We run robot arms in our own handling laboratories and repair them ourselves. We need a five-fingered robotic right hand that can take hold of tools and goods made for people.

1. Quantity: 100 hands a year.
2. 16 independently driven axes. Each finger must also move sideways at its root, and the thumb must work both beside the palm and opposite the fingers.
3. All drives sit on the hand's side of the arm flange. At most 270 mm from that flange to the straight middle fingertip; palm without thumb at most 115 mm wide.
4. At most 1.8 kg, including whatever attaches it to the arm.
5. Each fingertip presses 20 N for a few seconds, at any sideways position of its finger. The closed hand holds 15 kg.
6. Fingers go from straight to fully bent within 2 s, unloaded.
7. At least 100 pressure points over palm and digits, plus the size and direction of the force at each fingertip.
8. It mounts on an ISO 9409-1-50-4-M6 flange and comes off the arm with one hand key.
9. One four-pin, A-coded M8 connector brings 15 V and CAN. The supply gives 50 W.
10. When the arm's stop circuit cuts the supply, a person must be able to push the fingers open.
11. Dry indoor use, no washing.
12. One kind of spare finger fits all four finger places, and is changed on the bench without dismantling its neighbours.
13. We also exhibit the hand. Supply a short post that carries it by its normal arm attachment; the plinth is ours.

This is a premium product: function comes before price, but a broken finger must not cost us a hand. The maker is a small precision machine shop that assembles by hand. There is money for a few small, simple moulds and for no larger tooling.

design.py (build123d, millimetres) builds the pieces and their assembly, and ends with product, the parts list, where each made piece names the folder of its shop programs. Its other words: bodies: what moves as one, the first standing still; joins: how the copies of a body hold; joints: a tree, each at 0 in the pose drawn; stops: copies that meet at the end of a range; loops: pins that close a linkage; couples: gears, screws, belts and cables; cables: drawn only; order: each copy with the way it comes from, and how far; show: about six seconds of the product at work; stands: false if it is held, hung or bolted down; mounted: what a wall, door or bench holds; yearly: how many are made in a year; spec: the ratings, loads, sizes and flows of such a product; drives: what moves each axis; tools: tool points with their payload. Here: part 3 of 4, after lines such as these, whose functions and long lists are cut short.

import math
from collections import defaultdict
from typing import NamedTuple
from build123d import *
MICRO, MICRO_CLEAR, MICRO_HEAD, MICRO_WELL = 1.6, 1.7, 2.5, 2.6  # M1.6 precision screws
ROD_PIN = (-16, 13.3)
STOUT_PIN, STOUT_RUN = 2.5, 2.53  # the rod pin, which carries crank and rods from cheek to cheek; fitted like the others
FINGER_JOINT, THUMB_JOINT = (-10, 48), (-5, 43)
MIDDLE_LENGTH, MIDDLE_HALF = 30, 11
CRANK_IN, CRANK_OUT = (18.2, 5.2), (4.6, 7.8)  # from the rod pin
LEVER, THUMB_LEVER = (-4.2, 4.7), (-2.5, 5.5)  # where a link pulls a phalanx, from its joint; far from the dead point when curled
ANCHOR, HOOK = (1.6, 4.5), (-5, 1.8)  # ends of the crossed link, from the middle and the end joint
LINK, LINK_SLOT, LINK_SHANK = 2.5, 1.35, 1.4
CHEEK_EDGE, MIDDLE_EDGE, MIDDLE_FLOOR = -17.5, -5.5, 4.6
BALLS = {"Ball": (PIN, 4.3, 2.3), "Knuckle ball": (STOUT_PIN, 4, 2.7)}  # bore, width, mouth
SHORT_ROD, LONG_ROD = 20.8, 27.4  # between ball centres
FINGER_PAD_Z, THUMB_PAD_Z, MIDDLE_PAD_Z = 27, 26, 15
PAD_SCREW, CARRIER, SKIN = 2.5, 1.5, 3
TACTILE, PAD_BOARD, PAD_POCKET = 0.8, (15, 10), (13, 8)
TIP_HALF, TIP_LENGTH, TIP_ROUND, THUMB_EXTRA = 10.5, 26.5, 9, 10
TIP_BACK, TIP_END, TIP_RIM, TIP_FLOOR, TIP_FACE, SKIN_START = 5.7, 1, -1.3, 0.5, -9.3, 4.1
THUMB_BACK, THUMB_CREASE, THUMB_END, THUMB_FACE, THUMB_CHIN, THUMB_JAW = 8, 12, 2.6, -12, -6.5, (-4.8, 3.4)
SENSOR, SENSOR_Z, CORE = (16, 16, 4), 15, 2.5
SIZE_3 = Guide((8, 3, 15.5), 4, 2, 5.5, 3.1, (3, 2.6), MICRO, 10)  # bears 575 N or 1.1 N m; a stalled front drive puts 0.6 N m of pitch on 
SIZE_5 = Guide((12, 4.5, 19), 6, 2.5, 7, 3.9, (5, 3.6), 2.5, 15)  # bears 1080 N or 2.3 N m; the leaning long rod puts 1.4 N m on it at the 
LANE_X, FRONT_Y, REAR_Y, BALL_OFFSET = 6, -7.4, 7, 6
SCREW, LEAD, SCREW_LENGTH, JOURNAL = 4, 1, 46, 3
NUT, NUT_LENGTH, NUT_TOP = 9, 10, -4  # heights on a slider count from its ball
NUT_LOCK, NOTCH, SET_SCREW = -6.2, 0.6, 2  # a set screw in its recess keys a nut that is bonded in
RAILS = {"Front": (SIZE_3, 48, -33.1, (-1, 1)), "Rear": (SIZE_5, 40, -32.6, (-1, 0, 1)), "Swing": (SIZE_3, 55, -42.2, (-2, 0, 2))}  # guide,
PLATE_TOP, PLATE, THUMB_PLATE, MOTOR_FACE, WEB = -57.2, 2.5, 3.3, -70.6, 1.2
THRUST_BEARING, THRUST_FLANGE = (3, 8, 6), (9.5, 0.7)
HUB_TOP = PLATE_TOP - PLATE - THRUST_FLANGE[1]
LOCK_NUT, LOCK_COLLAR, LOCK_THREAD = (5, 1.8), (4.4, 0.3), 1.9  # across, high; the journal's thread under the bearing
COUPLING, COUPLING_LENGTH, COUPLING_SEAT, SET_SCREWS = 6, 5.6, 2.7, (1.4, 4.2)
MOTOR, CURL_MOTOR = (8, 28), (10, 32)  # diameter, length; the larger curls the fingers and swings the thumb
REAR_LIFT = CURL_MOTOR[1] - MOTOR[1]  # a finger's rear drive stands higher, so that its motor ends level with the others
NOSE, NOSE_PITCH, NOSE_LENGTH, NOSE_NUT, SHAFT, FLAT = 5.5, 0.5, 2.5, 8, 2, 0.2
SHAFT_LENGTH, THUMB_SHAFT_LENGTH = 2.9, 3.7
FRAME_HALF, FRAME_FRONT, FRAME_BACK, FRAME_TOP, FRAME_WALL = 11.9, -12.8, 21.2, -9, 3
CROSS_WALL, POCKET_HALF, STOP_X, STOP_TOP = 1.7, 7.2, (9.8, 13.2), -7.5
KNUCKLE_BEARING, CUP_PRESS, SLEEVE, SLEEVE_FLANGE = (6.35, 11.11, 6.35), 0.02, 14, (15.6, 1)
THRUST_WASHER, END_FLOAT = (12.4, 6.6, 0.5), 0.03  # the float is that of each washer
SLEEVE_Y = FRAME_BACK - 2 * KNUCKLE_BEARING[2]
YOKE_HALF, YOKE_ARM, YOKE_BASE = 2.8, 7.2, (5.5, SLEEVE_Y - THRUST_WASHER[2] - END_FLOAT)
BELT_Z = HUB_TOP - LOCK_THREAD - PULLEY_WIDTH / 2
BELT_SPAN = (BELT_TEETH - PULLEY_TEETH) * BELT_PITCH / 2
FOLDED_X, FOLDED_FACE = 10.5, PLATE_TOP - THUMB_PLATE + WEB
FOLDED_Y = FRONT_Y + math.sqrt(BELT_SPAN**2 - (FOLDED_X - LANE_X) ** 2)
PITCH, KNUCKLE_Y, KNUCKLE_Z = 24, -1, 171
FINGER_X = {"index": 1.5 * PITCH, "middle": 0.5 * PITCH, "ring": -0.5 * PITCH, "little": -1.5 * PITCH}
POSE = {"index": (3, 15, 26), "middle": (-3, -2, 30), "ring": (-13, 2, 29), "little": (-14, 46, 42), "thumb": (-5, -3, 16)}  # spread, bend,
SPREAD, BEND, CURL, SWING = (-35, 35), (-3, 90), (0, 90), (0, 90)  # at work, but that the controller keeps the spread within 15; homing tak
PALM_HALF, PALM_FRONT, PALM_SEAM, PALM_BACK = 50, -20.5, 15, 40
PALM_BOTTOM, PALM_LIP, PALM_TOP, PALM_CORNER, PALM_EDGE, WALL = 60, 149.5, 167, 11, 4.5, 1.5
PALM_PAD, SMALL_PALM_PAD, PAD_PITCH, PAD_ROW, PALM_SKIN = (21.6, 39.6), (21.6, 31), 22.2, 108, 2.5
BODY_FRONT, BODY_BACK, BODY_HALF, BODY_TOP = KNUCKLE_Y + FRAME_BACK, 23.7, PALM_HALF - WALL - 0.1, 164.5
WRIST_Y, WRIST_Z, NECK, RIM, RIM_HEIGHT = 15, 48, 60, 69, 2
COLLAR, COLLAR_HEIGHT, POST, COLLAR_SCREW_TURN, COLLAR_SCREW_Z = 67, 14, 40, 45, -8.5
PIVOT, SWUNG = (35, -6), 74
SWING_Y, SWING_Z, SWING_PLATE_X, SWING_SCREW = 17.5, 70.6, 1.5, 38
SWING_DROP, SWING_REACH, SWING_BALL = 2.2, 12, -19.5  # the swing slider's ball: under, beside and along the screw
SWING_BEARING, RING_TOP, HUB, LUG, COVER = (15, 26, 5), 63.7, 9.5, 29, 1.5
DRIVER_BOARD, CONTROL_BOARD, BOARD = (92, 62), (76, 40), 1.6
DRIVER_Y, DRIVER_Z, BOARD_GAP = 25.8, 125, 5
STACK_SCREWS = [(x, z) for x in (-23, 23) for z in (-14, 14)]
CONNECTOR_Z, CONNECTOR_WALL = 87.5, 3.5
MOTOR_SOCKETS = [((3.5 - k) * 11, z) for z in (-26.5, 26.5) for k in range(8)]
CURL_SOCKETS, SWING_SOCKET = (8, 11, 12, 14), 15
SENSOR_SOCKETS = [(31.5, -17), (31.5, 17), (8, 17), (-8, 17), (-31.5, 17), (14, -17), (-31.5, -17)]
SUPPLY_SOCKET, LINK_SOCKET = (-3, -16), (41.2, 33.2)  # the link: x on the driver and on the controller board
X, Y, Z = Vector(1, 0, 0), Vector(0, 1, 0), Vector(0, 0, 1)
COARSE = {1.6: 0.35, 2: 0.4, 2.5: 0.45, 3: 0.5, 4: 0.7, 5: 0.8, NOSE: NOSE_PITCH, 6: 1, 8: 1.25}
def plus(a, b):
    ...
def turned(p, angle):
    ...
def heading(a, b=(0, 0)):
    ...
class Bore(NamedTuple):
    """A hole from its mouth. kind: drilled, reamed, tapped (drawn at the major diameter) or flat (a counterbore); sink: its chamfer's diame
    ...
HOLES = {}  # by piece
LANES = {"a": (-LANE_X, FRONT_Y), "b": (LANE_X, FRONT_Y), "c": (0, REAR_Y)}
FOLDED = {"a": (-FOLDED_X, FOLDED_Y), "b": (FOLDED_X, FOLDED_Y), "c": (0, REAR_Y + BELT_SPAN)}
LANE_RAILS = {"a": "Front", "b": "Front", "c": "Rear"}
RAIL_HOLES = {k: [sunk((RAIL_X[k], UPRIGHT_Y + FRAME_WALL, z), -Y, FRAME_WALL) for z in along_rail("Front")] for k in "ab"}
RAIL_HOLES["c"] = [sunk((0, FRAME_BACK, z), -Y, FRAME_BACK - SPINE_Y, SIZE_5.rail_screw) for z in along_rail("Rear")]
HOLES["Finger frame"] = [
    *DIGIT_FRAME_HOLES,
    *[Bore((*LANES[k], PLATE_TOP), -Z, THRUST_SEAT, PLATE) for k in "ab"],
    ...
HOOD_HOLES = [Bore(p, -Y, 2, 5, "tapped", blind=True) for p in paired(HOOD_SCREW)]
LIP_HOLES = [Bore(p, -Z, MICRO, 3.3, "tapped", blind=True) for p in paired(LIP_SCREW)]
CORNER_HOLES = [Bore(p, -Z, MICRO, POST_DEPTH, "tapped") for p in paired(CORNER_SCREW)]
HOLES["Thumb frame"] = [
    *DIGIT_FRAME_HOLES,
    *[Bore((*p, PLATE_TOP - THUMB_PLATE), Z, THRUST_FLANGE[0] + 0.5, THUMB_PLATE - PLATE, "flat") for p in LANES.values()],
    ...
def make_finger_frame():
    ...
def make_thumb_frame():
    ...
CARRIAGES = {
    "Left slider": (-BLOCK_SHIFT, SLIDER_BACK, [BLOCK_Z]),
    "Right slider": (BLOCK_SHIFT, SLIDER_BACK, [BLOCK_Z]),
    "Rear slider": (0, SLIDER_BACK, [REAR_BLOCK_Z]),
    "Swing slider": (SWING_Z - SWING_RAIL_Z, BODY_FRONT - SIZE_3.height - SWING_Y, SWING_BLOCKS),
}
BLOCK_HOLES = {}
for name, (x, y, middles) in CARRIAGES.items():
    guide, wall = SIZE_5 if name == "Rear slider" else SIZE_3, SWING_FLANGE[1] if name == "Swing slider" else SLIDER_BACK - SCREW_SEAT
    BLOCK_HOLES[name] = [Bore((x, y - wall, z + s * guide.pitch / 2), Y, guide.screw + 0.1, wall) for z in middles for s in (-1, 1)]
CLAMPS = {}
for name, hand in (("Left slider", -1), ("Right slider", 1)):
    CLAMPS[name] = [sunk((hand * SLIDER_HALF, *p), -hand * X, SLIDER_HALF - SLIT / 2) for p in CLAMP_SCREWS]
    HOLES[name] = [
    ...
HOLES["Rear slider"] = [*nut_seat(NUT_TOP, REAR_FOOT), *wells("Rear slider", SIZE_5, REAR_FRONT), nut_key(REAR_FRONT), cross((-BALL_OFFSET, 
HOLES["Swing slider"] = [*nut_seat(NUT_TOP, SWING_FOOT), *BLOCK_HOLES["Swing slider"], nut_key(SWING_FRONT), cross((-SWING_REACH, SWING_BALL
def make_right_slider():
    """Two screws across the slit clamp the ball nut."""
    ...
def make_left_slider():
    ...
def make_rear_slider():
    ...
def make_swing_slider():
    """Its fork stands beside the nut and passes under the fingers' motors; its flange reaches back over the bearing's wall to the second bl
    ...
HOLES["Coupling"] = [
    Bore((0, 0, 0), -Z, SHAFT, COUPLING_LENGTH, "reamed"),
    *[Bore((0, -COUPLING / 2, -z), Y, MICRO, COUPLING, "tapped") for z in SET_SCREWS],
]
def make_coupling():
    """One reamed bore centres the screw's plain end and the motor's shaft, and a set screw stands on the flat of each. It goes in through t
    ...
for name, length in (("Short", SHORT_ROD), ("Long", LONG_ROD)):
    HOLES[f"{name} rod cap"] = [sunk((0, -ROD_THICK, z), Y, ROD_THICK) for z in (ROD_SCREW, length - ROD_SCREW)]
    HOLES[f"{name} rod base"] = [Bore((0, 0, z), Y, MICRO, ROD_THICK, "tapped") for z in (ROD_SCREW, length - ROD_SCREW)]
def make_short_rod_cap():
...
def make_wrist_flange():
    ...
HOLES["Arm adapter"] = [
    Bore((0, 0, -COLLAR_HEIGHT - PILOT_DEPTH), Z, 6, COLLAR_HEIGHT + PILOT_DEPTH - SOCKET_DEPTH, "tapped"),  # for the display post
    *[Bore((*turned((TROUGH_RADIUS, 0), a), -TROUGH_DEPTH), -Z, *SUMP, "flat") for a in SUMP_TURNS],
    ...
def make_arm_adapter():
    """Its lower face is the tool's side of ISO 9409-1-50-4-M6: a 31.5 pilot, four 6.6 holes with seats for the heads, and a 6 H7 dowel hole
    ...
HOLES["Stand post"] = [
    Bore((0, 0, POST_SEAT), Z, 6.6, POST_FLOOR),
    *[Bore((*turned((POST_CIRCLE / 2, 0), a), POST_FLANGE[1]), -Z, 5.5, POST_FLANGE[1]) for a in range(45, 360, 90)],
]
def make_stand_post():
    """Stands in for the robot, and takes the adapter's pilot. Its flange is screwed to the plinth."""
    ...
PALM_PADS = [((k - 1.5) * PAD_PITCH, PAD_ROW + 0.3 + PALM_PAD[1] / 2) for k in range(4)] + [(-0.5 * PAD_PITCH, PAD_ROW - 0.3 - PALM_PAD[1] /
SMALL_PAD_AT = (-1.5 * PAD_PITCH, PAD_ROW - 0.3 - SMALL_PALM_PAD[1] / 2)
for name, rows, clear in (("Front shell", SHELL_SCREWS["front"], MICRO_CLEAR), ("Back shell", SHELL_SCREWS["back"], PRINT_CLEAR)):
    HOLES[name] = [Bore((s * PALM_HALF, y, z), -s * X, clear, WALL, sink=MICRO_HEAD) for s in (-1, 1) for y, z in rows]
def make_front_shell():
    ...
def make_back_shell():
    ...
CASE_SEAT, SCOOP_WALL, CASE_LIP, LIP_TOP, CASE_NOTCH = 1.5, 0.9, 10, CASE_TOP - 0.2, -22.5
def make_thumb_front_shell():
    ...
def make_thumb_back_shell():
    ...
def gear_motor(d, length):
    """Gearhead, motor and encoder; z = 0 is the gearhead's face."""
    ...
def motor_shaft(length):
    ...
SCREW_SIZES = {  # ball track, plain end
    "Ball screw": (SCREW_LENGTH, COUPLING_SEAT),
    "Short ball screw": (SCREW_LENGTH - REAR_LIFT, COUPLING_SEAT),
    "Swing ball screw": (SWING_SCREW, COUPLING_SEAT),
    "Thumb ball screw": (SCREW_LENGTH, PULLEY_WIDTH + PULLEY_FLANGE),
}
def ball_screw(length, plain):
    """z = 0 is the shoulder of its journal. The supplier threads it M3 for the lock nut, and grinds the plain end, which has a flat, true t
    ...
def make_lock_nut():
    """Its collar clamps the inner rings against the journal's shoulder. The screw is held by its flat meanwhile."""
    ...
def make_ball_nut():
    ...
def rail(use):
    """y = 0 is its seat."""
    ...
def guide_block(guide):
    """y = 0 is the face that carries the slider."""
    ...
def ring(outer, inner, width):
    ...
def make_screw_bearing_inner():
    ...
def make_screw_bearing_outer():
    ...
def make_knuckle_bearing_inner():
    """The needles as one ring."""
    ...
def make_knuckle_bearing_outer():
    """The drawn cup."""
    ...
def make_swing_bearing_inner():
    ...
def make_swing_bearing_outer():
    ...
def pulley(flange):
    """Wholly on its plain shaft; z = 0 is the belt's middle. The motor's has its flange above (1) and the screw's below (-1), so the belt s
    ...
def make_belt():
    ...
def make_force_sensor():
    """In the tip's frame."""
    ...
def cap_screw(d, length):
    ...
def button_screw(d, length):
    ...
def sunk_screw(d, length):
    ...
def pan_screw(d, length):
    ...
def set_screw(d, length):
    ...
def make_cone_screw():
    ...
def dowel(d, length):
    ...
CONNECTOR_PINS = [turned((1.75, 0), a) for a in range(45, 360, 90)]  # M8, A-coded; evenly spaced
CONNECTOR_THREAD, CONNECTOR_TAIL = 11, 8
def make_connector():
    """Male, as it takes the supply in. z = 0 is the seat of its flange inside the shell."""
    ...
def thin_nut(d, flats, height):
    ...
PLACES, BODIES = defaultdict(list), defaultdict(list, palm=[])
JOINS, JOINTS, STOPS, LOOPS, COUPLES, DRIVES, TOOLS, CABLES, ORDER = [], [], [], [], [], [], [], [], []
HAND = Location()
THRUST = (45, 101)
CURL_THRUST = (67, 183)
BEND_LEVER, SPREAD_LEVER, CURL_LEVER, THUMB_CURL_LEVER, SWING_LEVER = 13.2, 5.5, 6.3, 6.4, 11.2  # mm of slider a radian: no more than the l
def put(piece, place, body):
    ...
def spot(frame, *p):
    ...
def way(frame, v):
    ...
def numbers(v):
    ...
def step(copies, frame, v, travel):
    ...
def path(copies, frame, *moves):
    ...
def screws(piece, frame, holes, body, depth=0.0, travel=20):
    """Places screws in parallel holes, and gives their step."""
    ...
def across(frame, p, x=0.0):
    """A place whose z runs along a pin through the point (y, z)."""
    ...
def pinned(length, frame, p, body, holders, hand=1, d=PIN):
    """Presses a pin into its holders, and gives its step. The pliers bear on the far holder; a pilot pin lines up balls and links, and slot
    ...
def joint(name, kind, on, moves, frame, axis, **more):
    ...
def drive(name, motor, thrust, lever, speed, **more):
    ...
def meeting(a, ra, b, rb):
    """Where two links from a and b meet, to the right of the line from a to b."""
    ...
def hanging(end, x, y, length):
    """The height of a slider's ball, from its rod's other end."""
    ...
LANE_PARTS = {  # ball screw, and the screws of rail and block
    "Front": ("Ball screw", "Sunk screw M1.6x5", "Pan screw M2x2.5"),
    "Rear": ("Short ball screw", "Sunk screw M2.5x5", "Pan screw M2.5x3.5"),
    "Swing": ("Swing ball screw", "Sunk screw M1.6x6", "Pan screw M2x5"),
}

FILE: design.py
def lane(name, base, host, axis, z, slider, use, rail_holes, frame, motor_at=None):
    """One drive. axis: a frame on the screw, with y toward the back. Gives the slider, the motor's two parts, the steps that build it, and the motor's place."""
    (guide, _, middle, _), (x, y, middles) = RAILS[use], CARRIAGES[slider]
    carriage, spindle, moving = axis * Pos(0, 0, z), f"{name} screw", f"{name} slider"
    if motor_at:  # the set screws point between the belt's strands
        foot = axis * Rot(0, 0, heading(motor_at, tuple((frame.inverse() * axis).position)) + 90)
    else:  # or to the open side
        foot = axis * Pos(0, 0, REAR_LIFT) * Rot(0, 0, 180) if use == "Rear" else axis
    hub = foot * Pos(0, 0, HUB_TOP)
    outer, inner, lock = put("Screw bearing outer", hub, base), put("Screw bearing inner", hub, spindle), put("Lock nut", hub, spindle)
    track = put(f"{use} rail", axis * Pos(x, y + guide.height, middle), base)
    blocks = [put(f"{use} block", carriage * Pos(x, y, along), moving) for along in middles]
    housing = put(slider, carriage, moving)
    screw_piece, rail_screw, block_screw = LANE_PARTS[use]
    shaft, nut = put("Thumb ball screw" if motor_at else screw_piece, hub * Pos(0, 0, THRUST_BEARING[2]), spindle), put("Ball nut", carriage * Pos(0, 0, NUT_TOP), moving)
    JOINS.extend([[outer, host, "glue"], [housing, nut, "clamp" if slider in CLAMPS else "glue"]])
    joint(f"{name} slide", "slide", base, moving, carriage, Z)
    joint(f"{name} turn", "hinge", base, spindle, hub, Z)
    COUPLES.append({"follows": f"{name} turn", "drive": f"{name} slide", "ratio": -360 / LEAD, "between": [shaft, nut], "unit": True})
    grub = lambda place, depth, body, floor=SHAFT / 2 - FLAT, travel=20: screws("Set screw M1.6", place, [Bore((0, -floor - SET_SCREW, -depth), Y, MICRO, SET_SCREW)], body, travel=travel)
    steps = [step([track, *blocks], axis, -Y, 40), screws(rail_screw, frame, rail_holes, base), step(housing, axis, -Y, 40),
             screws(block_screw, carriage, BLOCK_HOLES[slider], moving, travel=30), step([outer, inner], foot, -Z, 20) if motor_at else path([outer, inner], foot, -Z * 5.6, -Y * 40), step([shaft, nut], axis, Z, 75),
             screws("Sunk screw M1.6x10", carriage, CLAMPS[slider], moving) if slider in CLAMPS else grub(carriage, -NUT_LOCK, moving, NUT / 2 - NOTCH),
             step(lock, foot, -Z, 30)]  # fmt: skip
    if not motor_at:
        face, sleeve, kind = foot * Pos(0, 0, MOTOR_FACE), hub * Pos(0, 0, -LOCK_THREAD), "Motor" if use == "Front" else "Curl motor"
        motor = [put(kind, face, base), put(f"{kind} shaft", face, spindle)]
        steps += [step(put("Coupling", sleeve, spindle), foot, -Z, 30), grub(sleeve, SET_SCREWS[0], spindle), step(put("Motor nut", face * Pos(0, 0, WEB), base), foot, -Y, 40),
                  step(motor, axis, -Z, 30), grub(sleeve, SET_SCREWS[1], spindle)]  # fmt: skip
        return housing, motor, steps, face
    rotor, ends = f"{name} rotor", (axis.position, spot(frame, *motor_at, 0))
    run = Location(Plane(origin=ends[1], x_dir=ends[1] - ends[0], z_dir=way(axis, Z)))
    stand = run * Rot(0, 0, -90)
    face = stand * Pos(0, 0, FOLDED_FACE) * Rot(0, 180, 0)
    motor = [put("Thumb motor", face, base), put("Thumb motor shaft", face, rotor)]
    wheel, pinion = put("Screw pulley", foot * Pos(0, 0, BELT_Z), spindle), put("Motor pulley", stand * Pos(0, 0, BELT_Z), rotor)
    belt = put("Belt", run * Pos(-BELT_SPAN / 2, 0, BELT_Z), base)
    joint(f"{name} motor", "hinge", base, rotor, stand, Z)
    COUPLES.append({"follows": f"{name} motor", "drive": f"{name} turn", "between": [pinion, wheel], "belt": belt})
    # The motor is pulled outward in its wide hole until the belt is taut, and only then is its nut tightened.
    steps += [path(motor, frame, Z * 7, Vector(math.copysign(30, motor_at[0]), 0) if motor_at[0] else Y * 30), step(put("Motor nut", face * Pos(0, 0, WEB), base), stand, -Z, 20),
              step(pinion, stand, -Z, 20), grub(stand, -BELT_Z, rotor, travel=5), step(belt, stand, -Z, 20), step(wheel, foot, -Z, 20), grub(foot, -BELT_Z, spindle, travel=5)]  # fmt: skip
    return housing, motor, steps, face


def rod(name, size, lower, upper, slider, link, upper_ball="Ball"):
    """Clamps a rod on its two balls. lower, upper: frames at the balls, with x along their pins. Gives the balls and the group."""
    along = (upper.position - lower.position).normalized()
    sideways = way(lower, X) + way(upper, X)
    place = Location(Plane(origin=lower.position, x_dir=sideways - along * sideways.dot(along), z_dir=along))
    body = f"{name} rod"
    balls = [put("Ball", across(lower, (0, 0)), slider), put(upper_ball, across(upper, (0, 0)), link)]
    joint(f"{name} ball", "ball", slider, body, place, Z)
    LOOPS.append({"between": [body, link], "type": "ball", "at": numbers(upper.position), "axis": numbers(along)})
    steps = [{"put": [put(f"{size} rod base", place, body)]}, step(balls, place, -Y, 10), step(put(f"{size} rod cap", place, body), place, -Y, 10),
             screws("Sunk screw M1.6x4", place, HOLES[f"{size} rod cap"], body)]  # fmt: skip
    return balls, {"group": body, "steps": steps}, place


def bonded(place, base, board_piece, skin_piece, body, board_at=(0, 0, 0)):
    """A tactile board, its parts facing in, and its skin, bonded to what carries them."""
    card, cap = put(board_piece, place * Pos(*board_at) * Pos(0, 0, TACTILE) * Rot(0, 180, 0), body), put(skin_piece, place, body)
    JOINS.extend([[card, base, "glue"], [cap, base, "glue"], [cap, card, "glue"]])
    return [step(card, place, Z, 10), step(cap, place, Z, 15)]


def pad(frame, size, edge, z, body, holes):
    place = frame * Pos(0, edge, z) * Rot(90, 0, 0)
    block = put(f"{size} carrier", place, body)
    sides = [screws("Sunk screw M1.6x5", frame, [h for h in holes if h.sink == MICRO_HEAD and h.way == v], body) for v in (X, -X)]
    return [step(block, place, Z, 20), *sides, *bonded(place * Pos(0, 0, CARRIER), block, "Finger tactile board", f"{size} skin", body)]


def fingertip(piece, frame, extra, body):
    """Gives the tip and the steps that put sensor and pad on it."""
    tip, inner = put(piece, frame, body), frame * Pos(0, 0, extra)
    top = inner * Pos(0, CORE_Y, 0) * Rot(90, 0, 0)
    sensor, core = put("Force sensor", inner, body), put("Tip core", top, body)
    TOOLS.append({"on": tip, "at": numbers(spot(inner, 0, THUMB_FACE if extra else TIP_FACE, SENSOR_Z)), "payload_kg": 2})  # a press of 20 N for seconds, not a carried mass
    return tip, [{"put": [tip]}, step(sensor, frame, -Y, 10), screws("Pan screw M1.6x2.5", frame, HOLES[piece][6:], body), step(core, frame, -Y, 10),
                 screws("Sunk screw M1.6x4", top, HOLES["Tip core"], body), *bonded(top, core, "Finger tactile board", "Thumb skin" if extra else "Tip skin", body, (0, SENSOR_Z, CORE))]  # fmt: skip


def flat_link(piece, frame, a, b, body):
    return put(piece, frame * Pos(-LINK / 2, *a) * Rot(heading(b, a), 0, 0) * Location(Plane.YZ), body)


FRAMES = {}  # of each digit's links, for the leads


def digit(name, frame, base):
    """Places one digit with its three drives, and gives the steps that build it."""
    thumb = name == "thumb"
    spread, bend, curl = POSE[name]
    hinge, eye, piece = (THUMB_JOINT, THUMB_LEVER, "Thumb frame") if thumb else (FINGER_JOINT, LEVER, "Finger frame")
    knuckle, proximal, bell, coupler, middle, end, crossed = (f"{name} {part}" for part in ("knuckle", "proximal", "crank", "link", "middle phalanx", "tip", "end link"))
    lever = plus(hinge, turned(eye, curl))
    pull = meeting(ROD_PIN, math.hypot(*CRANK_OUT), lever, link_length(hinge, eye))
    yoke_at = Rot(0, spread, 0)
    first_at = yoke_at * Rot(bend, 0, 0)
    crank_at = first_at * Pos(0, *ROD_PIN) * Rot(heading(pull, ROD_PIN) - heading(CRANK_OUT), 0, 0)
    uppers = {"a": first_at * Pos(-LANE_X, *ROD_PIN), "b": first_at * Pos(LANE_X, *ROD_PIN), "c": crank_at * Pos(0, *CRANK_IN)}
    yoke_at, first_at, crank_at = frame * yoke_at, frame * first_at, frame * crank_at
    second_at = first_at * Pos(0, *hinge) * Rot(curl, 0, 0)

    on_journal = lambda place, y: place * Pos(0, y, 0) * Rot(-90, 0, 0)
    host, sleeve, yoke = put(piece, frame, base), put("Knuckle sleeve", on_journal(frame, SLEEVE_Y), base), put("Yoke", yoke_at, knuckle)
    rows = [[put("Knuckle bearing outer", on_journal(frame, y), base), put("Knuckle bearing inner", on_journal(frame, y), knuckle)] for y in (SLEEVE_Y, FRAME_BACK - KNUCKLE_BEARING[2])]
    washers = [put("Thrust washer", on_journal(yoke_at, y), knuckle) for y in (YOKE_BASE[1], YOKE_END - THRUST_WASHER[2])]
    JOINS.extend([[sleeve, host, "glue"], *[[cup, sleeve, "press"] for cup, _ in rows]])
    motors, balls, faces, lanes, rods = {}, {}, {}, {}, {}
    for k, slider in (("c", "Rear slider"), ("a", "Left slider"), ("b", "Right slider")):
        (x, y), rear = LANES[k], k == "c"
        z = hanging(uppers[k].position, x, y - BALL_OFFSET, LONG_ROD if rear else SHORT_ROD)
        housing, motors[k], lanes[k], faces[k] = lane(f"{name} {k}", base, host, frame * Pos(x, y, 0), z, slider, LANE_RAILS[k], RAIL_HOLES[k], frame, FOLDED[k] if thumb else None)
        lower = frame * Pos(x, y - BALL_OFFSET, z)
        balls[k], group, place = rod(f"{name} {k}", "Long" if rear else "Short", lower, frame * uppers[k], f"{name} {k} slider", bell if rear else proximal, "Ball" if rear else "Knuckle ball")
        rods[k] = [group, step("@" + group["group"], frame if rear else place, Z, 45), pinned(7 if rear else 10, lower, (0, 0), f"{name} {k} slider", [housing, balls[k][0]], -1 if k == "a" else 1)]
    steps = [{"put": [host]}, *lanes["c"], {"group": f"{name} sleeve", "steps": [{"put": [sleeve]}, step(rows[0], frame, -Y, 10), step(rows[1], frame, Y, 10)]}, step(f"@{name} sleeve", frame, -Y, 25),
             {"group": f"{name} yoke", "steps": [{"put": [yoke]}, step(washers[0], frame, Y, 20)]}, step(f"@{name} yoke", frame, -Y, 25), step(washers[1], frame, Y, 10),
             screws("Wafer screw M3x4", yoke_at, HOLES["Yoke"], knuckle), *lanes["a"], *rods["c"], *lanes["b"], *rods["a"], *rods["b"]]  # fmt: skip
    crank = put("Bell crank", crank_at, bell)
    bowed = flat_link("Thumb link" if thumb else "Middle link", first_at, pull, lever, coupler)
    steps += [step(crank, first_at, Z, 30), pinned(7, crank_at, CRANK_IN, bell, [crank, balls["c"][1]]), step(bowed, first_at, Z, 30), pinned(7, crank_at, CRANK_OUT, bell, [crank])]
    if thumb:
        second, tip_steps = fingertip("Thumb tip", second_at, THUMB_EXTRA, end)
        middle, tip_at = end, second_at
    else:
        anchor = turned(ANCHOR, -curl)
        hook = meeting((0, MIDDLE_LENGTH), math.hypot(*HOOK), anchor, LINKS["End link"][0])
        tip_at = second_at * Pos(0, 0, MIDDLE_LENGTH) * Rot(heading(hook, (0, MIDDLE_LENGTH)) - heading(HOOK), 0, 0)
        tip, tip_steps = fingertip("Finger tip", tip_at, 0, end)
        second, strap = put("Middle phalanx", second_at, middle), flat_link("End link", second_at, anchor, hook, crossed)
        tip_steps += [step(strap, second_at, -Z, 15), pinned(16, tip_at, HOOK, end, [tip]), step(second, second_at, Y, 20), pinned(22, tip_at, (0, 0), middle, [second]),
                      *pad(second_at, "Short", MIDDLE_EDGE, MIDDLE_PAD_Z, middle, HOLES["Middle phalanx"])]  # fmt: skip
    names = ("Thumb body", "Thumb cheek") if thumb else ("Proximal body", "Proximal cheek")
    halves = [put(half, first_at, proximal) for half in names]
    steps += [{"group": f"{name} end", "steps": tip_steps}, step(f"@{name} end", first_at, Z, 30), pinned(16, second_at, eye, middle, [second]),
              step(halves[0], first_at, X, 25), step(halves[1], first_at, -X, 25),
              *pad(first_at, "Short" if thumb else "Long", CHEEK_EDGE, THUMB_PAD_Z if thumb else FINGER_PAD_Z, proximal, HOLES[names[0]] + HOLES[names[1]]),
              screws("Cap screw M1.6x16", first_at, HOLES["Thumb body"][-1:], proximal) if thumb else pinned(22, first_at, plus(hinge, ANCHOR), proximal, halves),
              pinned(22, first_at, hinge, proximal, halves), pinned(22, first_at, ROD_PIN, proximal, [*halves, balls["a"][1], balls["b"][1]], d=STOUT_PIN)]  # fmt: skip

    moved = lambda limits, angle: [limits[0] - angle, limits[1] - angle]
    # Nothing latches. The controller narrows the spread as the finger closes: 15 degrees up to a bend of 45, 10 at 70, and none at 90.
    joint(f"{name} spread", "hinge", base, knuckle, frame, Y, range=moved(SPREAD, spread), after={f"{name} bend": -bend, f"{name} curl": -curl})
    joint(f"{name} bend", "hinge", knuckle, proximal, yoke_at, X, range=moved(BEND, bend), after={f"{name} spread": -spread})
    joint(f"{name} curl", "hinge", proximal, middle, second_at, X, range=moved(CURL, curl))
    joint(f"{name} crank pin", "hinge", proximal, bell, crank_at, X)
    joint(f"{name} link pin", "hinge", bell, coupler, crank_at * Pos(0, *CRANK_OUT), X)
    LOOPS.append({"between": [coupler, middle], "at": numbers(spot(second_at, 0, *eye)), "axis": numbers(way(first_at, X))})
    if not thumb:
        joint(f"{name} end joint", "hinge", middle, end, tip_at, X)
        joint(f"{name} anchor pin", "hinge", proximal, crossed, first_at * Pos(0, *plus(hinge, ANCHOR)), X)
        LOOPS.append({"between": [crossed, end], "at": numbers(spot(tip_at, 0, *HOOK)), "axis": numbers(way(first_at, X))})
    # Both front motors drive bend and spread together. Each lever changes along its stroke: torques are given on the least, speeds on the mean
    for axis, k, arm, speed, more in (("bend", "a", 2 * BEND_LEVER, 53, {"with": f"{name} spread"}), ("spread", "b", 2 * SPREAD_LEVER, 103, {"with": f"{name} bend"}),
                                      ("curl", "c", THUMB_CURL_LEVER if thumb else CURL_LEVER, 81, {"with": f"{name} bend"})):  # fmt: skip
        drive(f"{name} {axis}", motors[k], CURL_THRUST if k == "c" and not thumb else THRUST, arm, speed, **more)
    FRAMES[name] = {"base": (base, frame), "knuckle": (knuckle, yoke_at), "first": (proximal, first_at), "second": (middle, second_at), "tip": (end, tip_at), "motors": faces}
    return steps


def palm():
    """Places everything, in the order of assembly."""
    body, base = put("Body frame", HAND, "palm"), put("Base plate", HAND, "palm")
    arm_at, wrist_at, case = swung(SWUNG), Pos(0, WRIST_Y, WRIST_Z), "thumb base"
    axis = Location(Plane(origin=(SWING_PLATE_X - PLATE_TOP, SWING_Y, SWING_Z), x_dir=-Z, z_dir=X))
    rocker = Pos(spot(arm_at, *ROCKER_AT, ROD_Z)) * Rot(0, 90, 0)
    z = hanging((axis.inverse() * rocker).position, SWING_DROP, -SWING_REACH, SHORT_ROD)
    housing, motor, swing_steps, FRAMES["swing"] = lane("swing", "palm", body, axis, z - SWING_BALL, "Swing slider", "Swing", SWING_RAIL_HOLES, HAND)
    lower = axis * Pos(SWING_DROP, -SWING_REACH, z)
    balls, group, place = rod("swing", "Short", lower, rocker, "swing slider", case)
    arm, post = put("Thumb arm", arm_at, case), put("Swing post", arm_at, case)
    rings = [put("Swing bearing outer", Pos(*PIVOT, LUG_Z), "palm"), put("Swing bearing inner", Pos(*PIVOT, LUG_Z), case)]
    JOINS.append([rings[0], base, "glue"])
    joint("thumb swing", "hinge", "palm", case, arm_at * Pos(0, 0, (LUG_Z + RING_TOP) / 2), -Z, range=[end - SWUNG for end in SWING])
    STOPS.extend({"joint": "thumb swing", "at": end - SWUNG, "between": [arm, base]} for end in SWING)
    drive("thumb swing", motor, CURL_THRUST, SWING_LEVER, 60)
    arm_steps = [{"put": [arm]}, group, step("@swing rod", place, -Z, 30), pinned(7, rocker, (0, 0), case, [arm, balls[1]], -1)]
    base_steps = [{"put": [base]}, step(rings, HAND, -Z, 15), step(put("Bearing cover", HAND, "palm"), HAND, -Z, 10), screws("Sunk screw M1.6x5", HAND, HOLES["Bearing cover"], "palm"), step(post, HAND, -Z, 15)]
    ORDER.extend([
        {"put": [body]}, *swing_steps, {"group": "thumb arm", "steps": arm_steps}, step("@thumb arm", HAND, -Y, 40), pinned(7, lower, (0, 0), "swing slider", [housing, balls[0]]),
        {"group": "base", "steps": base_steps}, step("@base", HAND, -Z, 20), screws("Sunk screw M3x8", HAND, HOLES["Base plate"][4:7], "palm"), screws("Sunk screw M5x12", arm_at, HOLES["Thumb arm"][1:2], case, 0.05),
        step(put("Wrist flange", wrist_at, "palm"), HAND, -Z, 20), screws("Cap screw M3x16", wrist_at, HOLES["Wrist flange"][-2:], "palm", travel=30),
        screws("Sunk screw M3x16", HAND, HOLES["Base plate"][2:4], "palm", travel=30)])  # fmt: skip
    for name, x in FINGER_X.items():
        ORDER.extend([{"group": name, "steps": digit(name, Pos(x, KNUCKLE_Y, KNUCKLE_Z), "palm")}, step(f"@{name}", HAND, -Y, 90),
                      screws("Button screw M3x8", HAND, [h for h in HOLES["Body frame"][:8] if h.at[0] == x], "palm")])  # fmt: skip
    stack = Pos(0, DRIVER_Y, DRIVER_Z) * Rot(-90, 0, 0)
    ORDER.extend([
        step(put("Driver board", stack, "palm"), HAND, Y, 20), step([put("Spacer", stack * Pos(*p, BOARD), "palm") for p in STACK_SCREWS], HAND, Y, 20),
        step(put("Controller board", stack * Pos(0, 0, BOARD + BOARD_GAP), "palm"), HAND, Y, 20),
        screws("Cap screw M2x12", stack, [Bore((*p, 2 * BOARD + BOARD_GAP), -Z, 2, 12) for p in STACK_SCREWS], "palm")])  # fmt: skip
    shell = put("Front shell", HAND, "palm")
    front_steps = [{"put": [shell]}]
    for x, z in [*PALM_PADS, SMALL_PAD_AT]:
        small = (x, z) == SMALL_PAD_AT
        front_steps += bonded(Pos(x, PALM_FRONT, z) * Rot(90, 0, 0), shell, "Small tactile board" if small else "Palm tactile board", "Small palm skin" if small else "Palm skin", "palm")
    fastened = lambda piece: [screws("Sunk screw M1.6x5", HAND, [h for h in HOLES[piece] if h.way == v], "palm") for v in (X, -X)]
    ORDER.extend([{"group": "front shell", "steps": front_steps}, step("@front shell", HAND, -Y, 110), *fastened("Front shell")])
    TOOLS.append({"on": shell, "at": [0, PALM_FRONT - PALM_SKIN, PAD_ROW + PALM_PAD[1] / 2], "payload_kg": 15})  # a power grasp, shared by palm and fingers

    thumb_at = arm_at * THUMB_ON_ARM
    steps = digit("thumb", thumb_at, case)
    steps += [step(put("Thumb front shell", thumb_at, case), thumb_at, -Y, 40), screws("Pan screw M1.6x4", thumb_at, CORNER_HOLES, case, -CASE_SEAT, 30)]
    ORDER.extend([
        {"group": "thumb", "steps": steps}, step("@thumb", thumb_at, Y, 60), screws("Sunk screw M2x8", arm_at, HOLES["Thumb arm"][-4:], case),
        step(put("Thumb back shell", thumb_at, case), thumb_at, Y, 40), screws("Cap screw M2x6", thumb_at, HOOD_HOLES, case, -CASE_SEAT),
        screws("Pan screw M1.6x4", thumb_at, LIP_HOLES, case, STOP_TOP - LIP_TOP)])  # fmt: skip

    # The back is still open here: the leads of the palm pads and of the thumb are drawn through and plugged in, then the connector's, and the back shell goes on last.
    inlet = Pos(0, PALM_BACK - CONNECTOR_WALL, CONNECTOR_Z) * Rot(-90, 0, 0)
    back = [{"put": [put("Back shell", HAND, "palm")]}, step(put("Connector", inlet, "palm"), HAND, -Y, 20), step(put("Connector nut", inlet * Pos(0, 0, CONNECTOR_WALL), "palm"), HAND, Y, 15)]
    ORDER.extend([{"group": "back shell", "steps": back}, step("@back shell", HAND, Y, 40), *fastened("Back shell")])
    adapter, pin, stand = put("Arm adapter", wrist_at, "palm"), put("Dowel 6x10", wrist_at * Pos(*HAND_PIN, -DOWEL_DEPTH), "palm"), Pos(0, WRIST_Y, 0)
    JOINS.append([pin, adapter, "press"])
    ORDER.extend([
        {"group": "adapter", "steps": [{"put": [adapter]}, step(pin, HAND, Z, 10), step(put("Stand post", stand, "palm"), HAND, -Z, 20),
                                       screws("Washer M6", stand, HOLES["Stand post"][:1], "palm", travel=30), screws("Cap screw M6x16", stand, HOLES["Stand post"][:1], "palm", -1.6, 45)]},
        step("@adapter", HAND, -Z, 20),
        *[screws("Set screw M4", wrist_at, [h], "palm", (COLLAR - SPIGOT + CONE_SEAT - CONE_TIP) / 2 - CONE_DRAW - CONE_SCREW, 25) for h in HOLES["Arm adapter"][-4:]]])  # fmt: skip


palm()

# 15 V, 3.3 A with every motor stalled: arm -> M8 connector (with CAN) -> controller board, fuse 3.5 A and 15 V suppressor -> link lead -> driver board -> eight dual bridges.
#   The arm's stop circuit cuts this rail, and the fingers can then be pushed open. Without CAN frames the controller holds every axis where it is.
# 3.3 V, 0.4 A: step-down converter on the controller board -> processors, encoders, tactile boards and force sensors.
# 11 motors of 8 mm (0.16 A at stall), five of 10 mm (0.35 A), and their encoders: one six-way flat lead each, to a socket beside its bridge.
#   Each cell's processor reads its shunts and holds a 10 mm motor to its limit by 200 kHz PWM with slow decay, which leaves 0.05 A of ripple; the bridge's own
#   trip lies above the stall current, for faults only. The processor cuts a motor back to its rated current when the winding's heat sum is reached.
#   Homing, on command once the hand is empty, at a quarter of the rated current: the thumb swings out to its stop; then, digit by digit, the three sliders run up together until each stands on its own stop.
#   That fixes spread (0), bend (-12.4) and middle joint (-3); nothing else touches on the way.
# 14 finger pads and 5 force sensors: one flexible circuit a digit (3.3 V, 0 V and I2C), to the controller board.
# 6 palm pads: two four-way flexible circuits of three pads each, to the controller board.
# A flat lead or flexible circuit is one line for all its cores; its plug, and the tape that holds it to each link, are left out
FLEX, ORANGE = 0.2, "#b4501e plastic"


def lead(points, d=FLEX, finish=ORANGE):
    """points: (body, place)."""
    places = [Vector(p) for _, p in points]
    ways = [((b - p).normalized() if b != p else Vector()) + ((p - a).normalized() if a != p else Vector()) for a, p, b in zip(places[:1] + places, places, places[1:] + places[-1:])]
    CABLES.append({"d": d, "finish": finish, "through": [[body, numbers(p), numbers(v.normalized())] for (body, _), p, v in zip(points, places, ways)]})


def on(link, *points):
    return [(link[0], spot(link[1], *p)) for p in points]


def in_palm(*points):
    return on(("palm", HAND), *points)


def to_driver(k, x):
    """From the window at x to motor socket k."""
    sx, sz = MOTOR_SOCKETS[k]
    edge, back, face = math.copysign(DRIVER_BOARD[1] / 2, sz), (BODY_BACK + DRIVER_Y) / 2, DRIVER_Y + BOARD + 0.6
    rise = [(x, back, 97), (x, back, DRIVER_Z + edge - 4)] if sz > 0 else []
    return in_palm((x, BODY_FRONT - 1, 89), (x, BODY_BACK - 0.5, 89.5), (x, back, 91.5), *rise, *[((x + sx) / 2, back + 0.4, DRIVER_Z + 1.04 * edge)] * (sz > 0), (sx, face - 0.6, DRIVER_Z + 1.06 * edge), (sx, face, DRIVER_Z + edge), (sx, face, DRIVER_Z + sz))


def to_controller(k):
    """From above or below the boards to sensor socket k."""
    sx, sz = SENSOR_SOCKETS[k]
    face = DRIVER_Y + 2 * BOARD + BOARD_GAP + 0.6
    return in_palm((sx, face - 1, DRIVER_Z + 1.6 * sz), (sx, face, DRIVER_Z + 1.25 * sz), (sx, face, DRIVER_Z + sz))

def along_digit(name, hand):
    """The flexible circuit from a tip to its knuckle, with a tail to each pad and to the force sensor.
    It passes through the bend axis. At the other joints it lies loose in a bight, 2 mm or more longer than the joint's range draws out."""
    links, thumb = FRAMES[name], name == "thumb"
    extra, (jy, jz), z = (THUMB_EXTRA, THUMB_JOINT, THUMB_PAD_Z) if thumb else (0, FINGER_JOINT, FINGER_PAD_Z)
    points = on(links["tip"], (0, CORE_Y - CORE, SENSOR_Z + extra - 2), (0, -5, SENSOR_Z + extra - 5), (0, -5.6, 6.5 + extra), *([(0, -5.6, 11), (0, -7.6, 6), (1, -8, 3), (2.4, -7.6, 0)] if thumb else [(0, -5.8, 5.3), (0, -6.7, 4), (0, -7.6, 2), (1.5, -7, -1.2)]))
    lead(on(links["tip"], (0, CORE_Y, SENSOR_Z + extra - 3), (0, -4.4, SENSOR_Z + extra - 4), (0, -5, SENSOR_Z + extra - 5)))
    if not thumb:
        points += on(links["second"], (2.4, -4.8, 22.5), (2.4, 0.5, 20.5), (2.4, 0.5, 17.5))  # bight of the end joint
        points += on(links["second"], (2.2, -4.8, 14), (0, -4.8, 10), (0, -5.1, 7.6), (0, -7.3, 5.7), (1.8, -8, 3.2))
        lead(on(links["second"], (2.3, MIDDLE_EDGE - CARRIER, MIDDLE_PAD_Z + 2), (2.3, -5.6, MIDDLE_PAD_Z + 1), (2.2, -4.8, 14)))
    lead(on(links["first"], (2.4, CHEEK_EDGE - CARRIER, z + 2), (2.4, -17, z + 1), (2.4, -15, z - 1)))
    points += on(links["first"], (2.4, jy - 7.6, jz - 7.5), (2.4, jy - 5, jz - 9.8), (2.4, -9, jz - 11), (2.4, -9, jz - 14), *[(2.4, -15, z + 4)] * (not thumb))  # bight of the middle joint
    points += on(links["first"], (2.4, -15, z - 1), (2.6, -11.8, 25), (5.3, -8, 23.5), (6.4, -2, 15), (6.8, -1, 3), (6.8, 0, 0))
    points += on(links["knuckle"], (6.2, 2.2, 0.4), (4, 4.2, 2.6), (3.6, 5.6, 3.6))
    if thumb:  # a white round cable takes over and crosses the yoke, in the bight of the spread
        lead(points)
        return points[-1:] + on(links["knuckle"], (4.6, 7, 5), (4.6, 8.8, 6.6), (2, 9.8, 7.8)) + on(links["base"], (-3, 10.2, 8.8), (-8.5, 10.6, 6.5), (-9.3, 11, -1), (-9.2, 11.3, -5.4))
    return points + on(links["knuckle"], (2.8, 7.2, 6), (1.4, 8.4, 7.6), (0, 9.6, 7.8)) + on(links["base"], (hand * 5, 10.2, 8.4), (hand * 8.8, 10.5, 4.5), (hand * 9.6, 12.5, -2), (hand * 9.8, 18, -4.5))  # bight of the spread


def leads():
    low = KNUCKLE_Z + MOTOR_FACE - MOTOR[1] + 3
    for n, (name, x) in enumerate(FINGER_X.items()):
        hand = -math.copysign(1, x)
        lead(along_digit(name, hand) + in_palm((x + hand * 9.8, BODY_BACK, BODY_TOP + 1), (x + hand * 9.8, BODY_BACK + 4, BODY_TOP - 2), (x + hand * 9.8, 30, 157)) + to_controller(n + 1))
        for k, s, socket in (("a", -1, 2 * n + 1), ("b", 1, 2 * n)):
            y = KNUCKLE_Y + FRONT_Y + MOTOR[0] / 2
            lead(in_palm((x + s * LANE_X, y, low), (x + s * LANE_X, y + 4, low + 1), (x + s * 5.8, 11, 88)) + to_driver(socket, x + s * 5))
        lead(in_palm((*plus((x, KNUCKLE_Y + REAR_Y), turned((CURL_MOTOR[0] / 2, 0), 45)), low), (x + 4.1, 10.2, low + 2), (x + 4.2, 11, 87)) + to_driver(CURL_SOCKETS[n], x + 4.3))  # all three rise in front of the swing slider

    case = FRAMES["thumb"]["base"]
    # The thumb's leads enter the palm's slot in front of the index finger's motors, and lie loose there in a bight that the swing draws out.
    bight = lambda k: in_palm((42, -17, 76 + 0.5 * k), (39, -14.5, 76.5 + 0.5 * k), (33, -15, 78 + 0.5 * k), (29.5 + 0.5 * k, -15.5, 83), (31 + 0.5 * k, -15.5, 89), (35, -14, 93 - 0.5 * k), (36, -8, 94 - 0.5 * k))
    inward = lambda k: on(case, (-15, -1, -59), (-14, -6.5, -63), (-10, -11.5, -64.9)) + bight(k) + in_palm((36.5, -3, 93 - 0.5 * k), (42.3, 2.5, 90.5 - 0.5 * k), (42.3, 9, 89), (40, 15, 88.6))
    top = FOLDED_FACE + MOTOR[1]
    starts = {"a": [(-FOLDED_X, FOLDED_Y, top), (-FOLDED_X - 1, FOLDED_Y, top + 2), (-14.8, FOLDED_Y - 1, top + 1), (-15, FOLDED_Y - 1.5, top - 2)],
              "b": [(FOLDED_X, FOLDED_Y, top), (FOLDED_X - 1, FOLDED_Y + 3, top + 2.5), (5, 22, top + 3), (-5, 22, top + 3), (-12, 16, top + 2.5), (-15, FOLDED_Y + 1.5, top + 1), (-15, FOLDED_Y, top - 2)],
              "c": [(0, FOLDED["c"][1], top), (-2, FOLDED["c"][1] - 1, top + 1.5), (-11, 18, top + 1.5), (-15, FOLDED_Y + 1, top - 3)]}  # fmt: skip
    for k, (start, socket, x) in enumerate(zip(starts.values(), (9, 10, 13), (31.5, 32, 32.5))):
        lead(on(case, *start, (-15, 3, -45)) + inward(k) + to_driver(socket, x))
    lead(along_digit("thumb", -1) + on(case, (-9.3, 12.4, -7.1), (-11, 13.1, -8.2), (-14.2, 13.1, -8.4), (-15, 12.8, -9.3), (-15, 10, -16), (-15, FOLDED_Y - 3, top - 2), (-15, 1, -45)) + inward(3) + in_palm((38, BODY_FRONT, 89), (38, 26, 89), (33, 31.5, 93)) + to_controller(0), 0.9, "white plastic")
    face = FRAMES["swing"]
    lead(on(("palm", face), (-CURL_MOTOR[0] / 2, 0, 2 - CURL_MOTOR[1]), (-CURL_MOTOR[0] / 2 - 1.5, -1, 2 - CURL_MOTOR[1])) + in_palm((-41.5, 15, 83), (-41, 15.5, 88)) + to_driver(SWING_SOCKET, -41))

    inside = PALM_FRONT + WALL + 0.6
    for k, x, pads in ((5, 24, PALM_PADS[3:0:-1]), (6, -24, [PALM_PADS[0], SMALL_PAD_AT, PALM_PADS[4]])):
        for px, pz in pads:
            lead(in_palm((px, PALM_FRONT, pz - 4), (px, inside - 0.6, pz - 5.5), (px + (x - px) / 4, inside, pz - 6), *[(x, inside, pz - 8), (x, inside + 0.5, 100)] if pz > 100 else [(x, inside + 0.5, 90)], (x, -14, 89)))
        lead(in_palm((x, -14, 89), (x, 0, 89), (x, 13, 89), (1.3 * x, BODY_FRONT - 1.5, 88.5), (1.35 * x, 26, 88.5), (1.2 * x, 31.5, 92)) + to_controller(k))

    face = DRIVER_Y + 2 * BOARD + BOARD_GAP
    for k, (px, pz) in enumerate(sorted(CONNECTOR_PINS)):  # 15 V, 0 V, CAN high and low
        x = SUPPLY_SOCKET[0] + 2 * k - 3
        lead(in_palm((px, PALM_BACK - CONNECTOR_WALL - CONNECTOR_TAIL, CONNECTOR_Z + pz), (px * 2.4, 26.5, CONNECTOR_Z + pz * 0.5), (px * 4.2 + pz * 0.4, 28.6, CONNECTOR_Z + 2), (px * 4 + pz * 0.4, 33, CONNECTOR_Z + 7), (x, face + 1.5, DRIVER_Z - 22), (x, face + 1.5, DRIVER_Z + SUPPLY_SOCKET[1])),
             1, ("red plastic", "black plastic", "white plastic", "blue plastic")[k])  # fmt: skip
    edge, low = DRIVER_BOARD[0] / 2, DRIVER_Y + BOARD + 0.8
    lead(in_palm((LINK_SOCKET[1], face + 0.8, DRIVER_Z), (edge - 5, face + 0.7, DRIVER_Z), (edge + 0.8, low + 2.5, DRIVER_Z), (edge, low + 0.2, DRIVER_Z), (LINK_SOCKET[0], low, DRIVER_Z)), 0.3, "white plastic")


leads()


def copies(name, piece):
    return [place * piece for place in PLACES[name]]


if __name__ == "__main__":
    assembly = Compound(children=[
        *copies("Body frame", make_body_frame()),  # Body frame
        *copies("Base plate", make_base_plate()),  # Base plate
        *copies("Screw bearing outer", make_screw_bearing_outer()),  # Screw bearing outer
        *copies("Screw bearing inner", make_screw_bearing_inner()),  # Screw bearing inner
        *copies("Swing rail", rail("Swing")),  # Swing rail
        *copies("Swing block", guide_block(SIZE_3)),  # Swing block
        *copies("Swing slider", make_swing_slider()),  # Swing slider
        *copies("Ball screw", ball_screw(*SCREW_SIZES["Ball screw"])),  # Ball screw
        *copies("Short ball screw", ball_screw(*SCREW_SIZES["Short ball screw"])),  # Short ball screw
        *copies("Thumb ball screw", ball_screw(*SCREW_SIZES["Thumb ball screw"])),  # Thumb ball screw
        *copies("Swing ball screw", ball_screw(*SCREW_SIZES["Swing ball screw"])),  # Swing ball screw
        *copies("Lock nut", make_lock_nut()),  # Lock nut
        *copies("Ball nut", make_ball_nut()),  # Ball nut
        *copies("Sunk screw M1.6x5", sunk_screw(1.6, 5)),  # Sunk screw M1.6x5
        *copies("Pan screw M1.6x2.5", pan_screw(1.6, 2.5)),  # Pan screw M1.6x2.5
        *copies("Coupling", make_coupling()),  # Coupling
        *copies("Set screw M1.6", set_screw(MICRO, SET_SCREW)),  # Set screw M1.6
        *copies("Motor nut", thin_nut(NOSE, NOSE_NUT, NOSE_LENGTH - WEB)),  # Motor nut
        *copies("Curl motor", gear_motor(*CURL_MOTOR)),  # Curl motor
        *copies("Curl motor shaft", motor_shaft(SHAFT_LENGTH)),  # Curl motor shaft
        *copies("Motor", gear_motor(*MOTOR)),  # Motor
        *copies("Motor shaft", motor_shaft(SHAFT_LENGTH)),  # Motor shaft
        *copies("Ball", make_ball()),  # Ball
        *copies("Knuckle ball", make_knuckle_ball()),  # Knuckle ball
        *copies("Short rod base", make_short_rod_base()),  # Short rod base
        *copies("Short rod cap", make_short_rod_cap()),  # Short rod cap
        *copies("Sunk screw M1.6x4", sunk_screw(1.6, 4)),  # Sunk screw M1.6x4
        *copies("Thumb arm", make_thumb_arm()),  # Thumb arm
        *copies("Swing post", make_swing_post()),  # Swing post
        *copies("Swing bearing outer", make_swing_bearing_outer()),  # Swing bearing outer
        *copies("Swing bearing inner", make_swing_bearing_inner()),  # Swing bearing inner
        *copies("Dowel 2x7", dowel(2, 7)),  # Dowel 2x7
        *copies("Sunk screw M3x8", sunk_screw(3, 8)),  # Sunk screw M3x8
        *copies("Bearing cover", make_bearing_cover()),  # Bearing cover
        *copies("Sunk screw M5x12", sunk_screw(5, 12)),  # Sunk screw M5x12
        *copies("Wrist flange", make_wrist_flange()),  # Wrist flange
        *copies("Cap screw M3x16", cap_screw(3, 16)),  # Cap screw M3x16
        *copies("Sunk screw M3x16", sunk_screw(3, 16)),  # Sunk screw M3x16
        *copies("Finger frame", make_finger_frame()),  # Finger frame
        *copies("Knuckle bearing outer", make_knuckle_bearing_outer()),  # Knuckle bearing outer
        *copies("Knuckle bearing inner", make_knuckle_bearing_inner()),  # Knuckle bearing inner
        *copies("Yoke", make_yoke()),  # Yoke
        *copies("Rear rail", rail("Rear")),  # Rear rail
        *copies("Rear block", guide_block(SIZE_5)),  # Rear block
        *copies("Rear slider", make_rear_slider()),  # Rear slider
        *copies("Pan screw M2x2.5", pan_screw(2, 2.5)),  # Pan screw M2x2.5
        *copies("Pan screw M2x5", pan_screw(2, 5)),  # Pan screw M2x5
        *copies("Pan screw M2.5x3.5", pan_screw(2.5, 3.5)),  # Pan screw M2.5x3.5
        *copies("Sunk screw M1.6x6", sunk_screw(1.6, 6)),  # Sunk screw M1.6x6
        *copies("Sunk screw M2.5x5", sunk_screw(2.5, 5)),  # Sunk screw M2.5x5
        *copies("Long rod base", make_long_rod_base()),  # Long rod base
        *copies("Long rod cap", make_long_rod_cap()),  # Long rod cap
        *copies("Front rail", rail("Front")),  # Front rail
        *copies("Front block", guide_block(SIZE_3)),  # Front block
        *copies("Left slider", make_left_slider()),  # Left slider
        *copies("Dowel 2x10", dowel(2, 10)),  # Dowel 2x10
        *copies("Right slider", make_right_slider()),  # Right slider
        *copies("Knuckle sleeve", make_knuckle_sleeve()),  # Knuckle sleeve
        *copies("Thrust washer", ring(*THRUST_WASHER)),  # Thrust washer
        *copies("Wafer screw M3x4", pan_screw(3, 4)),  # Wafer screw M3x4
        *copies("Bell crank", make_bell_crank()),  # Bell crank
        *copies("Middle link", make_middle_link()),  # Middle link
        *copies("Finger tip", make_finger_tip()),  # Finger tip
        *copies("Force sensor", make_force_sensor()),  # Force sensor
        *copies("Tip core", make_tip_core()),  # Tip core
        *copies("Finger tactile board", make_finger_tactile_board()),  # Finger tactile board
        *copies("Tip skin", make_tip_skin()),  # Tip skin
        *copies("Middle phalanx", make_middle_phalanx()),  # Middle phalanx
        *copies("End link", make_end_link()),  # End link
        *copies("Dowel 2x16", dowel(2, 16)),  # Dowel 2x16
        *copies("Dowel 2x22", dowel(2, 22)),  # Dowel 2x22
        *copies("Dowel 2.5x22", dowel(STOUT_PIN, 22)),  # Dowel 2.5x22
        *copies("Short carrier", make_short_carrier()),  # Short carrier
        *copies("Short skin", make_short_skin()),  # Short skin
        *copies("Proximal body", make_proximal_body()),  # Proximal body
        *copies("Proximal cheek", make_proximal_cheek()),  # Proximal cheek
        *copies("Long carrier", make_long_carrier()),  # Long carrier
        *copies("Long skin", make_long_skin()),  # Long skin
        *copies("Sunk screw M1.6x10", sunk_screw(1.6, 10)),  # Sunk screw M1.6x10
        *copies("Button screw M3x8", button_screw(3, 8)),  # Button screw M3x8
        *copies("Driver board", make_driver_board()),  # Driver board
        *copies("Spacer", ring(4, 2.2, BOARD_GAP)),  # Spacer
        *copies("Controller board", make_controller_board()),  # Controller board
        *copies("Cap screw M2x12", cap_screw(2, 12)),  # Cap screw M2x12
        *copies("Front shell", make_front_shell()),  # Front shell
        *copies("Back shell", make_back_shell()),  # Back shell
        *copies("Connector", make_connector()),  # Connector
        *copies("Connector nut", thin_nut(8, 10, 2.5)),  # Connector nut
        *copies("Palm tactile board", make_palm_tactile_board()),  # Palm tactile board
        *copies("Palm skin", make_palm_skin()),  # Palm skin
        *copies("Small tactile board", make_small_tactile_board()),  # Small tactile board
        *copies("Small palm skin", make_small_palm_skin()),  # Small palm skin
        *copies("Thumb frame", make_thumb_frame()),  # Thumb frame
        *copies("Thumb motor", gear_motor(*MOTOR)),  # Thumb motor
        *copies("Thumb motor shaft", motor_shaft(THUMB_SHAFT_LENGTH)),  # Thumb motor shaft
        *copies("Screw pulley", pulley(-1)),  # Screw pulley
        *copies("Motor pulley", pulley(1)),  # Motor pulley
        *copies("Belt", make_belt()),  # Belt
        *copies("Thumb link", make_thumb_link()),  # Thumb link
        *copies("Thumb tip", make_thumb_tip()),  # Thumb tip
        *copies("Thumb skin", make_thumb_skin()),  # Thumb skin
        *copies("Thumb body", make_thumb_body()),  # Thumb body
        *copies("Thumb cheek", make_thumb_cheek()),  # Thumb cheek
        *copies("Cap screw M1.6x16", cap_screw(1.6, 16)),  # Cap screw M1.6x16
        *copies("Thumb front shell", make_thumb_front_shell()),  # Thumb front shell
        *copies("Cap screw M2x6", cap_screw(2, 6)),  # Cap screw M2x6
        *copies("Sunk screw M2x8", sunk_screw(2, 8)),  # Sunk screw M2x8
        *copies("Thumb back shell", make_thumb_back_shell()),  # Thumb back shell
        *copies("Pan screw M1.6x4", pan_screw(1.6, 4)),  # Pan screw M1.6x4
        *copies("Arm adapter", make_arm_adapter()),  # Arm adapter
        *copies("Dowel 6x10", dowel(6, 10)),  # Dowel 6x10
        *copies("Washer M6", ring(12, 6.4, 1.6)),  # Washer M6
        *copies("Cap screw M6x16", cap_screw(6, 16)),  # Cap screw M6x16
        *copies("Stand post", make_stand_post()),  # Stand post
        *copies("Set screw M4", make_cone_screw()),  # Set screw M4
    ])  # fmt: skip


def threads(holes):
    return [{"male": False, "d": h.d, "pitch": COARSE[h.d], "from": numbers(h.at), "to": numbers(Vector(h.at) + h.way * h.depth)} for h in holes]


def made(material, finish, *names):
    return {n: {"folder": n.lower().replace(" ", "_"), "material": material, "finish": finish, "threads": threads([h for h in HOLES.get(n, []) if h.kind == "tapped"])} for n in names}


def bought(name, grams, finish="bright steel", material="steel", **more):
    return {"bought": name, "grams": grams, "finish": finish, "material": material, **more}


def male(d, pitch, z0, z1):
    return [{"male": True, "d": d, "pitch": pitch, "from": [0, 0, z0], "to": [0, 0, z1]}]


BLACK, SHELL, RUBBER = "#14161c anodised aluminium", "#1d1d1f paint", "#3c3c3f rubber"
MOTOR_NAME = "DC gear motor 8 mm, 12 V, 92 ohm, planetary gearhead 16:1, magnetic encoder"
CURL_MOTOR_NAME = "DC gear motor 10 mm, 12 V, 41 ohm, planetary gearhead 16:1, magnetic encoder"
SCREW_NAME = "ball screw and nut 4 x 1, cut to length and end machined to drawing, sleeve nut 9 x 10 with recess"
GUIDE_NAMES = {  # with the grams of a millimetre of rail, and of a block
    SIZE_3: ("miniature profile rail and long carriage 3, static moment 1.1 N m, rail {} long, carriage 15.5 long", 0.055, 1.4),
    SIZE_5: ("miniature profile rail and long carriage 5, static moment 2.3 N m, rail {} long, carriage 19 long", 0.12, 4),
}
CONNECTOR_NAME = "M8 panel connector, male, A-coded, 4 pins, 30 V 4 A, with nut"
PULLEY_NAME = "timing pulley, 24 teeth, 1 mm pitch, one flange, bore 2"
MICRO_NAME = "precision {} screw M{}x{}, cross recess, stainless"
BEARING_NAMES = {
    "Screw": ("preloaded angular contact ball bearing pair, flanged, 3 x 8 x 6, static thrust 380 N", 0.4, 1.2),
    "Knuckle": ("drawn cup needle bearing B-44, full complement, 6.35 x 11.11 x 6.35, static load 3 kN", 1, 1.4),
    "Swing": ("thin crossed roller bearing, preloaded, 15 x 26 x 5, static moment 11 N m", 5, 8),  # 20 N on the thumb's pad tilts it with 3 N m
}


def posed(angles, swing):
    move = {f"{name} {axis}": angles[name][k] - POSE[name][k] for name in POSE for k, axis in enumerate(("spread", "bend", "curl"))}
    return {**move, "thumb swing": swing - SWUNG}


FLAT_HAND = {"index": (15, 0, 0), "middle": (5, 0, 0), "ring": (-5, 0, 0), "little": (-15, 0, 0), "thumb": (10, 0, 0)}
POWER_GRASP = {**{name: (0, 70, 70) for name in FINGER_X}, "thumb": (0, 5, 45)}
PINCH = {"index": (-1, 60, 5), "middle": (-3, 15, 20), "ring": (-7, 10, 15), "little": (-12, 5, 10), "thumb": (-1, -1, 2)}

product = {
    "name": "Five-fingered robot hand, 16 axes",
    "yearly": 100,
    "pieces": {
        **made("aluminium 7075-T6", BLACK, "Finger frame", "Thumb frame", "Knuckle sleeve", "Body frame", "Thumb arm", "Proximal body", "Proximal cheek", "Thumb body", "Thumb cheek", "Middle phalanx", "Finger tip", "Thumb tip"),
        **made("aluminium 6061-T6", BLACK, "Left slider", "Right slider", "Rear slider", "Swing slider", "Long carrier", "Short carrier", "Base plate", "Bearing cover", "Wrist flange"),
        **made("aluminium 6061-T6", SHELL, "Front shell"),
        **made("aluminium 7075-T6", "aluminium", "Bell crank", "Tip core"),
        **made("alloy steel 42CrMo4", "nickel", "Short rod cap", "Short rod base", "Long rod cap", "Long rod base", "Yoke", "Swing post", "Middle link", "Thumb link", "End link"),
        **made("stainless steel 303", "stainless steel", "Coupling"),
        **made("phosphor bronze", "bronze", *BALLS),
        **made("rubber NBR", RUBBER, "Tip skin", "Thumb skin", "Long skin", "Short skin", "Palm skin", "Small palm skin"),  # carbon-loaded, under 10 ohm cm
        **made("PA12", SHELL, "Back shell", "Thumb front shell", "Thumb back shell"),
